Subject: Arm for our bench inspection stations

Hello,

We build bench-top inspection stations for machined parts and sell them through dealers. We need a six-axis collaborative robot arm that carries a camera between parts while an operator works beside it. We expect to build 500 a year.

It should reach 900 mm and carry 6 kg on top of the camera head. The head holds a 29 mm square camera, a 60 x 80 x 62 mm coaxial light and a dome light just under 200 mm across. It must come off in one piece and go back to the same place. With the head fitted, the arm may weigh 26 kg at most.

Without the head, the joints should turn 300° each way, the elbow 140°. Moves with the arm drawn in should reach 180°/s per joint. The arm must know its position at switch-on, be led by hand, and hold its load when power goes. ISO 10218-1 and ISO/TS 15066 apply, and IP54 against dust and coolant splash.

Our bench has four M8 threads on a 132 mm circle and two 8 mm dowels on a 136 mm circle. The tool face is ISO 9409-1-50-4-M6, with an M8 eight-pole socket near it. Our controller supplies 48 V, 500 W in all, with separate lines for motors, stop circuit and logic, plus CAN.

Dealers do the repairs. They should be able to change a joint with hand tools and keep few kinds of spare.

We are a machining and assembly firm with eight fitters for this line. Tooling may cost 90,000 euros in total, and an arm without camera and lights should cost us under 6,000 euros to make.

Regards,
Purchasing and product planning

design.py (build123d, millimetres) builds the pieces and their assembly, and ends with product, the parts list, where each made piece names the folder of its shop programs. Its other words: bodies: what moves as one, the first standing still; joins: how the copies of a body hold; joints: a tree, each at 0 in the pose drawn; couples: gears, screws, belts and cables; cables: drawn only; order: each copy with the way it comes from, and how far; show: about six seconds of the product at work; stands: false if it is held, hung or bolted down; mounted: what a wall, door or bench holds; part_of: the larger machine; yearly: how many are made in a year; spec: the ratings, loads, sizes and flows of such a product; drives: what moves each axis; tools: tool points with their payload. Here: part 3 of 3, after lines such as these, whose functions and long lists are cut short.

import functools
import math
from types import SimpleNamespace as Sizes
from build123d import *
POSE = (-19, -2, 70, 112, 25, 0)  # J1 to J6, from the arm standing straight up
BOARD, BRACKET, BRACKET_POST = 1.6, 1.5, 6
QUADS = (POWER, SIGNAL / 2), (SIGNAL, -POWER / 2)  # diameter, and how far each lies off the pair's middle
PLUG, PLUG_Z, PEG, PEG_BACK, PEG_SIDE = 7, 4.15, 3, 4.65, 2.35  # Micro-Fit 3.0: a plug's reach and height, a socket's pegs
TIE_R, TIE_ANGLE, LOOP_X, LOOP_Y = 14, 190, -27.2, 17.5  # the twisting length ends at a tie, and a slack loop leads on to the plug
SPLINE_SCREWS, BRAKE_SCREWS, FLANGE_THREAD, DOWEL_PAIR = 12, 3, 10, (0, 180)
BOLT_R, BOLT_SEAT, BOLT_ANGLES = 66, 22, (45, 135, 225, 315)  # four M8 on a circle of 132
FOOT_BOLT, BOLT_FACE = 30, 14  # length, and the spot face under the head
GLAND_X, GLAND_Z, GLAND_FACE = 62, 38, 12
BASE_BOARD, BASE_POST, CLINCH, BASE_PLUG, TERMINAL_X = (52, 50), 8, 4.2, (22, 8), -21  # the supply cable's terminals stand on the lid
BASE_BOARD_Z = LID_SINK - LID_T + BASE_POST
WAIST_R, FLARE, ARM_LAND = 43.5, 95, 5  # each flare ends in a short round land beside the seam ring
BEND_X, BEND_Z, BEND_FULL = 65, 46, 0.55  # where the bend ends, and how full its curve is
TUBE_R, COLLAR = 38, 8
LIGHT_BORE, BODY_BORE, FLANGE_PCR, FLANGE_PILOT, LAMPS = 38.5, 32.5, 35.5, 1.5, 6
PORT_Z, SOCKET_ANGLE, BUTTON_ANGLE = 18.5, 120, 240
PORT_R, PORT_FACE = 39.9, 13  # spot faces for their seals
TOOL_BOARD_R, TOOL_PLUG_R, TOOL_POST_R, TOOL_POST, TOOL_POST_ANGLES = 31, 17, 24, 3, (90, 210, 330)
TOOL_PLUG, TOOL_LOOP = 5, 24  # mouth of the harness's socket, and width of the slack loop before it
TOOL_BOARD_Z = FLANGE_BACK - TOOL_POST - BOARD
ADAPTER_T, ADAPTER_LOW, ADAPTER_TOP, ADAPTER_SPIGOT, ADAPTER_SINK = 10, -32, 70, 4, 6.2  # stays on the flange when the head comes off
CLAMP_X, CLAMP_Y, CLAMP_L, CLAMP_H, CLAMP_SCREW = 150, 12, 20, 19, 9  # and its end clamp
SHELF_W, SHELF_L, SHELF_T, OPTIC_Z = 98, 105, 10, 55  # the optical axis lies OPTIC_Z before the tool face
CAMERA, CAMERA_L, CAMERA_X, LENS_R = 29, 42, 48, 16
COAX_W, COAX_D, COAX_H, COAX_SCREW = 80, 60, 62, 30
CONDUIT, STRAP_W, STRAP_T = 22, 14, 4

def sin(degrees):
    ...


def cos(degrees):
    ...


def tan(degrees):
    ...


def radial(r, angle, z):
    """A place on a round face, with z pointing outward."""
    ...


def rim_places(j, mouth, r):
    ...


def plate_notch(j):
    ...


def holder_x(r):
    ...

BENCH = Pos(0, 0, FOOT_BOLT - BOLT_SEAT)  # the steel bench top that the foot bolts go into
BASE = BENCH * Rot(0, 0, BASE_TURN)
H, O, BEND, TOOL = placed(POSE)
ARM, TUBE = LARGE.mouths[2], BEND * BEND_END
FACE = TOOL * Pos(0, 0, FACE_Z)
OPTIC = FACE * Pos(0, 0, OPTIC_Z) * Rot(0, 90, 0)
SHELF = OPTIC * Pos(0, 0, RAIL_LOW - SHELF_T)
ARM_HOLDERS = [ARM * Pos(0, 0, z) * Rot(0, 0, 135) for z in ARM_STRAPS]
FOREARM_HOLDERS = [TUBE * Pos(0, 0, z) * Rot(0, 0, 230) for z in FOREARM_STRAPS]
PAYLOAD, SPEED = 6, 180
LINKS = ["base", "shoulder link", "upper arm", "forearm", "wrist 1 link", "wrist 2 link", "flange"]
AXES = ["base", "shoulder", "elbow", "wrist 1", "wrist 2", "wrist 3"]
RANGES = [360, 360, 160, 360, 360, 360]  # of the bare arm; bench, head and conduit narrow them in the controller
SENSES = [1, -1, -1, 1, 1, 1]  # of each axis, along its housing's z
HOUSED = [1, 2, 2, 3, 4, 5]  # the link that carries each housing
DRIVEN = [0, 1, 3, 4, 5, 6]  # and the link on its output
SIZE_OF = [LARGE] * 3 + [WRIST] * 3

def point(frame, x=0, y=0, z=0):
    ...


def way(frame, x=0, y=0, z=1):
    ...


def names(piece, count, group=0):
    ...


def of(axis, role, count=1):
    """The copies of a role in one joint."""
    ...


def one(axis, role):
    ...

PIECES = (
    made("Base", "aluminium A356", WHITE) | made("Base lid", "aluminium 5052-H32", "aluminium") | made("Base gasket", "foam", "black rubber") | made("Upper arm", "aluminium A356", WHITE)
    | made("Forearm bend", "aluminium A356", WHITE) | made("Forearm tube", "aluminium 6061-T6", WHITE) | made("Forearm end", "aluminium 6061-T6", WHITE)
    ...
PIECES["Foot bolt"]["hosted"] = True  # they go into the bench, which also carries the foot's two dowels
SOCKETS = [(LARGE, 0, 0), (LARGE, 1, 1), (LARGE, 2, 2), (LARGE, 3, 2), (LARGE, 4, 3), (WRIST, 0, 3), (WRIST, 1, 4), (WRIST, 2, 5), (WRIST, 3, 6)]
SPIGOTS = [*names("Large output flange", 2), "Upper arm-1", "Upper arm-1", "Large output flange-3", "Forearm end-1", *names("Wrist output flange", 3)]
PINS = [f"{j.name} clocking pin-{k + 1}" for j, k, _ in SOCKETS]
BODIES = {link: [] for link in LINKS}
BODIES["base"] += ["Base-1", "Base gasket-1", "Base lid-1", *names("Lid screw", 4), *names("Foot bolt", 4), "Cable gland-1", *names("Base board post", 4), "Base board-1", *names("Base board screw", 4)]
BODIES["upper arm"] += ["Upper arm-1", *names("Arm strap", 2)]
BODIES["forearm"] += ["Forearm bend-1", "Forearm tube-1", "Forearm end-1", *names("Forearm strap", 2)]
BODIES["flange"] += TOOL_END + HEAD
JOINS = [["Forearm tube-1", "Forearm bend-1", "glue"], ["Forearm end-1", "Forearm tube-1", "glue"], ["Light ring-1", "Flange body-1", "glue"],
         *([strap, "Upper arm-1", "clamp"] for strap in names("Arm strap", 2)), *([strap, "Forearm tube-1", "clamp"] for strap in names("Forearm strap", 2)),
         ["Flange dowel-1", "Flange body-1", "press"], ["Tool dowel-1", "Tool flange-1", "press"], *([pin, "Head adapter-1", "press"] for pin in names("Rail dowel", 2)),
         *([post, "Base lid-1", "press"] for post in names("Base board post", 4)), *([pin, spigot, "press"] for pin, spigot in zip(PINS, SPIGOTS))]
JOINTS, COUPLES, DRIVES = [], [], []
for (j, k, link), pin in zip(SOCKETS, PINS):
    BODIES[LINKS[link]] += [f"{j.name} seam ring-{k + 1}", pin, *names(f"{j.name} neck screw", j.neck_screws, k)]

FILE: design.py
for i, (name, j, h) in enumerate(zip(AXES, SIZE_OF, H)):
    counts = {"cap screw": len(j.ear_angles), "cap washer": len(j.ear_angles), "retainer screw": j.retainer_screws, "spline screw": SPLINE_SCREWS, "motor bearing outer ring": 2, "board post": j.posts,
              "brake screw": BRAKE_SCREWS, "bracket post": 2, "board screw": j.posts, "output screw": j.boss_screws, "motor bearing inner ring": 2, "output dowel": 2, "keeper screw": BRAKE_SCREWS}
    for body, roles in {
        LINKS[HOUSED[i]]: ["housing", "cap", "gasket", "cap washer", "cap screw", "output bearing outer ring", "retainer", "lip seal", "retainer screw", "circular spline", "spline screw", "stator", "windings",
                           "motor bearing outer ring", "wave washer", "rear plate", "board post", "brake magnet", "brake armature", "encoder reader", "brake screw", "drive board",
                           "bracket post", "cable bracket", "cable tie", "board screw", "bearing keeper", "keeper screw", "stator key"],
        LINKS[DRIVEN[i]]: ["output flange", "cable tube", "cable bush", "cable grip", "clamp hub", "bearing shim", "output screw", "output dowel", "output bearing inner ring", "flexspline", "nut ring",
                           "shaft seal", "tube bearing inner ring", "output encoder ring"],
        f"{name} rotor": ["motor shaft", "rotor", "wave generator", "circlip", "motor bearing inner ring", "brake hub", "brake disc", "motor encoder ring", "tube bearing outer ring"],
    }.items():
        BODIES.setdefault(body, []).extend(copy for role in roles for copy in of(i, role, counts.get(role, 1)))
    shaft = one(i, "motor shaft")
    JOINS += [[one(i, a), one(i, b), kind] for a, b, kind in (
        ("stator", "housing", "glue"), ("cable tube", "output flange", "glue"), ("rotor", "motor shaft", "glue"), ("wave generator", "motor shaft", "glue"),
        ("lip seal", "retainer", "press"), ("shaft seal", "nut ring", "press"), ("stator key", "housing", "press"), ("tube bearing outer ring", "motor encoder ring", "press"),
        ("cable bush", "cable tube", "press"), ("cable grip", "cable tube", "press"), ("circlip", "motor shaft", "snap"), ("cable tie", "cable bracket", "tie"))]
    JOINS += [*([ring, shaft, "press"] for ring in of(i, "motor bearing inner ring", 2)), *([pin, one(i, "nut ring"), "press"] for pin in of(i, "output dowel", 2))]
    axis = {"at": point(h), "axis": way(h, z=SENSES[i])}
    JOINTS += [{"name": name, "type": "hinge", "on": LINKS[i], "moves": LINKS[i + 1], **axis, "range": [-RANGES[i] - POSE[i], RANGES[i] - POSE[i]]},
               {"name": f"{name} motor", "type": "hinge", "on": LINKS[HOUSED[i]], "moves": f"{name} rotor", **axis}]
    COUPLES.append({"follows": f"{name} motor", "drive": name, "ratio": j.ratio if HOUSED[i] > DRIVEN[i] else -j.ratio, "between": [one(i, "wave generator"), one(i, "flexspline")], "unit": True})
    DRIVES.append({"joint": name, "by": [one(i, "stator"), one(i, "rotor")], "rated": j.rated, "peak": j.peak, "speed": SPEED, "brake": True})

def put(copies, frame=None, travel=0, z=1, x=0):
    copies = [copies] if isinstance(copies, str) else copies
    return {"put": copies, "from": way(frame, x, 0, z), "travel": travel} if frame else {"put": copies}


def pin_step(number):
    j, k, _ = SOCKETS[number]
    return put(PINS[number], j.mouths[k], 20, 0, 1)


def joint_steps(i):
    """A joint is built aside: motor and rear plate from the back, gear and bearing from the front, then brake, encoders and board."""
    j, h = SIZE_OF[i], H[i]
    inner, outer = (of(i, role, 2) for role in ("motor bearing inner ring", "motor bearing outer ring"))
    behind = lambda copies: put(copies, h, 2 * j.r + 30)
    before = lambda copies: put(copies, h, 2 * j.r + 30, -1)
    return [
        {"group": f"rotor {i + 1}", "steps": [put(one(i, "motor shaft")), behind(one(i, "rotor")), behind(one(i, "bearing keeper")), behind([inner[1], outer[1]]),
                                              behind(one(i, "rear plate")), behind(of(i, "keeper screw", BRAKE_SCREWS))]},
        {"group": f"nut ring {i + 1}", "steps": [put(one(i, "nut ring")), before(of(i, "output dowel", 2)), behind(one(i, "shaft seal"))]},
        # cup and circular spline are meshed in the open, and the wave generator then enters the pair, turning slowly
        {"group": f"gear {i + 1}", "steps": [put(one(i, "flexspline")), behind(f"@nut ring {i + 1}"), behind(one(i, "circular spline"))]},
        {"group": f"retainer {i + 1}", "steps": [put(one(i, "retainer")), before(one(i, "lip seal"))]},
        {"group": f"output {i + 1}", "steps": [put(one(i, "output flange")), behind(one(i, "cable tube")), pin_step(SPIGOTS.index(one(i, "output flange")))]},
        {"group": f"ring {i + 1}", "steps": [put(one(i, "motor encoder ring")), behind([one(i, "tube bearing inner ring"), one(i, "tube bearing outer ring")])]},
        {"group": f"joint {i + 1}", "steps": [
            put(one(i, "housing")), put(one(i, "stator key"), h, 50, 0, 1), behind([one(i, "stator"), one(i, "windings")]), before(one(i, "wave washer")), before([inner[0], outer[0]]),
            behind(f"@rotor {i + 1}"),  # down a mandrel that stands in the front bearing, so that the magnets cannot reach the iron
            behind(of(i, "board post", j.posts)), before(one(i, "wave generator")), before(one(i, "circlip")), before(f"@gear {i + 1}"), before(of(i, "spline screw", SPLINE_SCREWS)),
            before(one(i, "clamp hub")), before(one(i, "bearing shim")), before([one(i, "output bearing inner ring"), one(i, "output bearing outer ring")]),
            before(f"@retainer {i + 1}"), before(of(i, "retainer screw", j.retainer_screws)), before(f"@output {i + 1}"), before(of(i, "output screw", j.boss_screws)),
            behind(one(i, "brake hub")), behind([one(i, "brake magnet"), one(i, "brake armature"), one(i, "brake disc")]), behind(f"@ring {i + 1}"), behind(one(i, "output encoder ring")),
            behind(one(i, "cable bush")), behind(one(i, "encoder reader")), behind(of(i, "brake screw", BRAKE_SCREWS)),
            behind(one(i, "drive board")), behind(of(i, "bracket post", 2)), behind(one(i, "cable bracket")), behind(of(i, "board screw", j.posts)),
            before(one(i, "cable grip")), {"put": [one(i, "cable tie")], "in_place": "tied"}]},
    ]


def socket_steps(number):
    """The radial screws of a socket, and the ring that is stretched over them."""
    j, k, _ = SOCKETS[number]
    screws = zip(names(f"{j.name} neck screw", j.neck_screws, k), rim_places(j, j.mouths[k], j.groove))
    # the ring is slipped onto the link before the next piece goes on, and drawn over the screws last
    return [*(put(copy, place, 20) for copy, place in screws), {"put": [f"{j.name} seam ring-{k + 1}"], "in_place": "opened"}]


ORDER = [
    *(step for i in range(6) for step in joint_steps(i)),
    {"group": "arm", "steps": [put("Upper arm-1"), pin_step(2), pin_step(3)]},
    {"group": "forearm", "steps": [put("Forearm bend-1"), put("Forearm tube-1", TUBE, 40), put("Forearm end-1", TUBE, 40), pin_step(5)]},
    {"group": "tool flange", "steps": [put("Tool flange-1"), put(names("Tool board spacer", 3), TOOL, 20, -1), put("Tool board-1", TOOL, 20, -1), put(names("Tool board screw", 3), TOOL, 20, -1)]},
    {"group": "tool body", "steps": [put("Flange body-1"), put("Tool socket-1", TOOL * radial(0, SOCKET_ANGLE, 0), 20), put("Guide button-1", TOOL * radial(0, BUTTON_ANGLE, 0), 20),
                                     put("Flange dowel-1", TOOL, 20), put("Light ring-1", TOOL, 20)]},
    {"group": "adapter", "steps": [put("Head adapter-1"), put(names("Rail dowel", 2), FACE, 20)]},
    {"group": "shelf", "steps": [put("Light shelf-1"), put("Coaxial light-1", SHELF, 30), put(names("Light screw", 2), SHELF, 20, -1)]},
    {"group": "stay", "steps": [put("Conduit bracket-1"), put("Conduit clamp-1", FACE, 20), put(names("Clamp screw", 2), FACE, 20, -1)]},
    {"group": "head", "steps": [put("Camera rail-1"), put("Camera block-1", FACE, 30), put("Camera-1", FACE, 30), put(names("Camera screw", 4), FACE, 50, -1),
                                put("@stay", FACE, 40, -1), put(names("Bracket screw", 2), FACE, 20, -1), put("@shelf", SHELF, 80, -1), put(names("Shelf screw", 2), SHELF, 20, -1),
                                put("Dome light-1", SHELF, 30, -1), put(names("Dome screw", 4), SHELF, 20)]},
    {"group": "lid", "steps": [put("Base lid-1"), put(names("Base board post", 4), BASE, 20, -1), put("Base board-1", BASE, 20), put(names("Base board screw", 4), BASE, 20)]},
    put("Base-1"), put("Cable gland-1", BASE, 20, 0, 1), put("@joint 1", H[0], 30), *socket_steps(0),
    put("Base gasket-1", BASE, 20, -1), put("@lid", BASE, 40, -1), put(names("Lid screw", 4), BASE, 20, -1),
    *({"put": [bolt], "path": [[0, 0, FOOT_BOLT + 2], [round(80 * v, 2) for v in way(BASE, cos(a), sin(a), 0)]]} for bolt, a in zip(names("Foot bolt", 4), BOLT_ANGLES)),
    put("@joint 2", H[1], 30), *socket_steps(1), put("@arm", ARM, 30), *socket_steps(2),
    put("@joint 3", ARM, 30), *socket_steps(3), put("@forearm", H[2], 30, -1), *socket_steps(4), put("@joint 4", TUBE, 30), *socket_steps(5),
    put("@joint 5", H[3], 30, -1), *socket_steps(6), put("@joint 6", H[4], 30, -1), *socket_steps(7),
    put("@tool body", TOOL, 30), *socket_steps(8), put("@tool flange", TOOL, 30), put(names("Flange screw", LAMPS), TOOL, 20),
    *(put(copies, h, 50) for i, h in enumerate(H) for copies in (one(i, "gasket"), one(i, "cap"), *(of(i, role, len(SIZE_OF[i].ear_angles)) for role in ("cap washer", "cap screw")))),
    put("Tool dowel-1", TOOL, 20), put("@adapter", TOOL, 20), put(names("Tool screw", 4), TOOL, 20), put("@head", TOOL, 20), put(names("Rail screw", 4), TOOL, 30),
    {"put": names("Arm strap", 2) + names("Forearm strap", 2), "in_place": "wound"},
]


def cable(d, finish, corners, radius=None):
    """A cable along its corners (link, frame, x, y, z), each rounded to three diameters or to `radius`."""
    links, spots = [c[0] for c in corners], [(c[1] * Pos(*c[2:])).position for c in corners]
    runs = [(b - a).normalized() for a, b in zip(spots, spots[1:])]
    through = [(links[0], spots[0], runs[0])]
    for link, spot, before, after in zip(links[1:], spots[1:], runs, runs[1:]):
        r, half = radius or 3.03 * d, before.get_angle(after) / 2
        if half < 0.5:
            through.append((link, spot, before))
        else:
            middle = spot + (after - before).normalized() * (r / cos(half) - r)
            through += [(link, spot - before * r * tan(half), before), (link, middle, (before + after).normalized()), (link, spot + after * r * tan(half), after)]
    through.append((links[-1], spots[-1], runs[-1]))
    return {"d": d, "finish": finish, "through": [[link, [round(v, 2) for v in spot], [round(v, 4) for v in run]] for link, spot, run in through]}


def from_tube_plug(i, side):
    """From a drive board round the slack loop to the tie, and down the cable tube, where the harness twists, to the grip in the output flange."""
    j, link, aim = SIZE_OF[i], LINKS[HOUSED[i]], H[i] * Rot(0, 0, TIE_ANGLE)
    z, x, y = j.board_z + BOARD + PLUG_Z, LOOP_X - side, LOOP_Y + side
    reach, twist = (x + side * sin(TIE_ANGLE)) / cos(TIE_ANGLE), (O[i].inverse() * aim).orientation.Z
    low, high = j.dish_z + 8, j.ring_z - 6
    wound = [(LINKS[DRIVEN[i]], O[i] * Rot(0, 0, twist * k / 3), 0, side, low + (high - low) * k / 3) for k in (2, 1, 0)]
    return [(link, H[i], j.tube_plug, y, z), (link, H[i], x, y, z), (link, aim, reach, side, z), (link, aim, 0, side, z), (link, aim, 0, side, high),
            *wound, (LINKS[DRIVEN[i]], O[i], 0, side, j.dish_z - 1.5)]


def from_neck_plug(i, side):
    """From a drive board down past the rear plate, and out along the neck."""
    j, link = SIZE_OF[i], LINKS[HOUSED[i]]
    z, x = j.board_z + BOARD + PLUG_Z, (j.sleeve + j.chamber) / 2 + 0.15
    return [(link, H[i], j.neck_plug, side, z), (link, H[i], x, side, z), (link, H[i], x, side, j.neck_z)]


def harness(d, side):
    """One quad, from the supply cable's sheath to the tool board. Each run is straight where its plugs are."""
    plug_x, plug_y = BASE_PLUG
    low, over, turn, tool_z = BASE_BOARD_Z + BOARD + PLUG_Z - 0.8, GLAND_Z + 20, PLUG + 12, TOOL_BOARD_Z - PLUG_Z - side
    to_terminals = [(GLAND_X - 8, side, GLAND_Z), (TERMINAL_X - 15, side - plug_y, GLAND_Z), (TERMINAL_X - 15, side - plug_y, low), (TERMINAL_X, side - plug_y, low)]
    to_base = [(0, side, over), (plug_x + turn, plug_y + side, over), (plug_x + turn, plug_y + side, low), (plug_x, plug_y + side, low)]
    to_tool = [(0, -side, tool_z - 8), (0, -TOOL_LOOP, tool_z - 8), (TOOL_LOOP, -TOOL_LOOP, tool_z - 4), (TOOL_LOOP, 0, tool_z), (TOOL_PLUG - 2, 0, tool_z)]
    return [cable(d, "dark grey plastic", corners) for corners in (
        [("base", BASE, *corner) for corner in to_terminals],
        from_tube_plug(0, side) + [("base", BASE, *corner) for corner in to_base],
        from_neck_plug(0, side) + from_tube_plug(1, side)[::-1],
        from_neck_plug(1, side) + from_neck_plug(2, -side)[::-1],
        [*from_tube_plug(2, side), ("forearm", BEND, 0, -side, BEND_Z), *from_neck_plug(3, side)[::-1]],
        from_tube_plug(3, side) + from_neck_plug(4, side)[::-1],
        from_tube_plug(4, side) + from_neck_plug(5, side)[::-1],
        from_tube_plug(5, side) + [("flange", TOOL, *corner) for corner in to_tool])]


def joint_leads(i):
    """Leads of motor, thermistor, brake and encoder, up through the board's notch."""
    j, leads = SIZE_OF[i], []
    top, side, x = j.board_z + BOARD + 2.5, j.notch_w / 2, j.notch_x + 3
    coil_x, coil_z, (plug_x, plug_y), (brake_x, brake_y) = plate_notch(j) + j.phase_lead / 2 + 0.6, j.stack_z + j.stack + j.coil, j.motor_plug, j.brake_plug
    for d, finish, corners in [
        (j.phase_lead, "red plastic", [(coil_x, 4.5 - side, coil_z), (coil_x, 4.5 - side, j.plate_z + 4), (x + 1, 3 - side, j.board_z - 7), (x + 1, 3 - side, top), (x + 1, plug_y, top), (plug_x, plug_y, top)]),
        (0.8, "yellow plastic", [(coil_x, 2, coil_z), (coil_x, 2, j.plate_z + 4), (x - 1, 4, j.board_z - 5), (x - 1, 4, top), (x - 1, brake_y - 1.2, top), (brake_x, brake_y - 1.2, top)]),
        (1.2, "blue plastic", [(j.brake, 4.2, j.plate_z + 9), (x + 1, 4.2, j.plate_z + 9), (x + 1, 4.2, top), (x + 1, brake_y + 1.2, top), (brake_x, brake_y + 1.2, top)]),
        (1, "white plastic", [(j.ring + 2.3, side - 2, j.reader_z + 1), (x + 2.5, side - 2, j.reader_z + 1), (x + 2.5, side - 2, top + 2), (x, brake_y + 4, top + 2),
                              (j.encoder_plug[0] + 10, j.encoder_plug[1], top), (*j.encoder_plug, top)]),
    ]:
        leads.append(cable(d, finish, [(LINKS[HOUSED[i]], H[i], *corner) for corner in corners]))
    return leads


def through_holders(link, holders, x, past):
    return [(link, holders[0], x, 0, -past), (link, holders[-1], x, 0, past)]


def tool_lead(d, finish, angle, start, y=0):
    return cable(d, finish, [("flange", TOOL * Rot(0, 0, angle), *corner) for corner in ((PORT_R - start, y, PORT_Z), (TOOL_PLUG_R, y, PORT_Z), (TOOL_PLUG_R, y, TOOL_BOARD_Z - 3))])


# Rails. Three of 48 V SELV come from the controller through the supply cable, the base board and the harness from board to board, with CAN beside them;
#   120 ohms on the tool board end the bus. Each is fused in the controller for its cores and contacts.
#   +48V, 10 A (20 A for a second) on two cores and two contacts each way, feeds the bridges alone; the controller's braking resistor stays on the arm's side of its contactor.
#   STOP, 1 A on a fuse of 1.6 A, feeds the brake coils and the gate drivers' converters alone. The stop button opens it and +48V: no motor can feed it back, so the bridges
#   go off and the brakes close whatever the processors do. CTRL, 1 A, stays on and feeds the logic. To free a person, the controller's release key gives STOP
#   without +48V, and one brake at a time is opened from the pendant.
# Each drive board: a three-phase bridge for its motor (large 16 A, 21 A peak; wrist 5.5 A, 7.5 A peak) on the red lead, with three shunts read at their own pads,
#   hybrid capacitors and a clamp diode; a low-side switch with a 12 V gate driver for the 48 V brake coil (8 or 5 W) on the blue lead, which shares its plug with
#   the winding's thermistor on the yellow one; 12 V, 0.1 A from STOP and 5 V, 0.2 A from CTRL by step-down converters; 5 V, 50 mA for the two encoders on the
#   white lead, and from it 3.3 V, 110 mA for two processors. One runs the motor from the motor's encoder. The other reads the output encoder and the currents,
#   has its own CAN port, and must hold the 12 V converter on.
# Tool board: from CTRL, 24 V, 0.6 A by a current-limited converter for the tool socket and the chain of six lamps, 3.3 V for the processor, an input for the guide button.
# Camera (12 V, 0.3 A) and lights (24 V, 1 A) are fed from the inspection station through the conduit; their leads are laced together and end in screw-locked plugs.
# The harness is of fine-strand cores that twist in the tube. It is threaded with bare contacts, gets its latching plugs afterwards,
#   and stays with its joint when that comes off. Each quad is one round cable here, without its plugs
CONDUIT_X, BRANCH = OPTIC_Z - ADAPTER_T - CLAMP_H, (-38, -22, 38)
CONDUIT_END = (CONDUIT_X, CLAMP_Y, CLAMP_X - CLAMP_L / 2 - 2)
CABLES = [
    cable(9, "black rubber", [("base", BASE, *corner) for corner in ((GLAND_X - 8, 0, GLAND_Z), (GLAND_X + 45, 0, GLAND_Z), (GLAND_X + 70, 20, 4.6), (GLAND_X + 130, 30, 4.6))]),
    *(run for quad in QUADS for run in harness(*quad)),
    *(lead for i in range(6) for lead in joint_leads(i)),
    tool_lead(1.5, "white plastic", SOCKET_ANGLE, 9), tool_lead(1, "red plastic", BUTTON_ANGLE, 11, 0.7), tool_lead(1, "black plastic", BUTTON_ANGLE, 11, -0.7),
    cable(CONDUIT, "black rubber", [
        ("base", BENCH, -70, 135, CONDUIT / 2), ("base", BENCH, -150, 95, CONDUIT / 2), ("shoulder link", BENCH, -230, 103, 120), ("upper arm", BENCH, -203, 112, 218),
        *through_holders("upper arm", ARM_HOLDERS, holder_x(WAIST_R), 40), ("upper arm", BENCH, -120, 175, 560), ("upper arm", BENCH, -30, 130, 665),
        *through_holders("forearm", FOREARM_HOLDERS, holder_x(TUBE_R), 50), ("forearm", BENCH, -70, -330, 860), ("wrist 2 link", OPTIC, CONDUIT_X, CLAMP_Y, CLAMP_X + 140), ("flange", OPTIC, *CONDUIT_END)], 3.03 * CONDUIT),
    cable(6, "black rubber", [("flange", OPTIC, *corner) for corner in (CONDUIT_END, (CONDUIT_X, CLAMP_Y, 128), (0, 0, 108), (0, 0, CAMERA_X + CAMERA_L + 8))]),
    cable(9, "black rubber", [("flange", OPTIC, *corner) for corner in (CONDUIT_END, (CONDUIT_X, CLAMP_Y, 124), (-32, 30, 100), (-32, 28, 62), BRANCH)]),
    cable(16, "black rubber", [("flange", OPTIC, *corner) for corner in (BRANCH, (-12, -62, 28), (20, -82, -22), (20, -82, -74))]),
    *(cable(6, "black rubber", [("flange", OPTIC, *corner) for corner in (BRANCH, *arc, (x, 101, -10), (x, 94, -84))], 30) for x, *arc in ((-8, (-45, 25, 42), (-30, 98, 28)), (8, (-50, 35, 18), (-25, 92, 2)))),
    cable(4, "black rubber", [("flange", OPTIC, *corner) for corner in (BRANCH, (-52, 5, 34), (-52, 5, 10), (-COAX_D / 2, 5, 10))]),
]

product = {
    "name": "Six-axis collaborative robot arm, 6 kg, with inspection camera",
    "yearly": 500,
    "pieces": PIECES,
    "bodies": BODIES,
    "joins": JOINS,
    "joints": JOINTS,
    "couples": COUPLES,
    "drives": DRIVES,
    "tools": [{"on": "Tool flange-1", "at": point(FACE), "payload_kg": PAYLOAD}],
    "cables": CABLES,
    "order": ORDER,
    "show": [
        {"move": {"base": 19, "shoulder": 14, "elbow": 22, "wrist 1": -36, "wrist 2": -25}, "seconds": 1.2},
        {"move": {"base": 55, "shoulder": 28, "elbow": 30, "wrist 1": -58, "wrist 2": -55, "wrist 3": 55}, "seconds": 1.4},
        {"move": {"base": -25, "shoulder": 28, "elbow": 30, "wrist 1": -58, "wrist 2": 10, "wrist 3": -55}, "seconds": 1.6},
        {"move": {"base": -40, "shoulder": 25, "elbow": -132, "wrist 1": 17, "wrist 2": -25, "wrist 3": 0}, "seconds": 1.5},
        {"move": {"base": 0, "shoulder": 0, "elbow": 0, "wrist 1": 0, "wrist 2": 0, "wrist 3": 0}, "seconds": 1.3},
    ],
    "stands": False,
    "mounted": ["Base-1", *names("Foot bolt", 4)],
    "part_of": "inspection bench",
    "spec": {"grams": 22100, "volts": 48, "watts": 500, "ip": 54, "mates": [["Tool flange-1", "PCD 50"], ["Base-1", "PCD 132"]]},  # the arm's 20 kg and 2.1 kg of head and straps are estimates
}
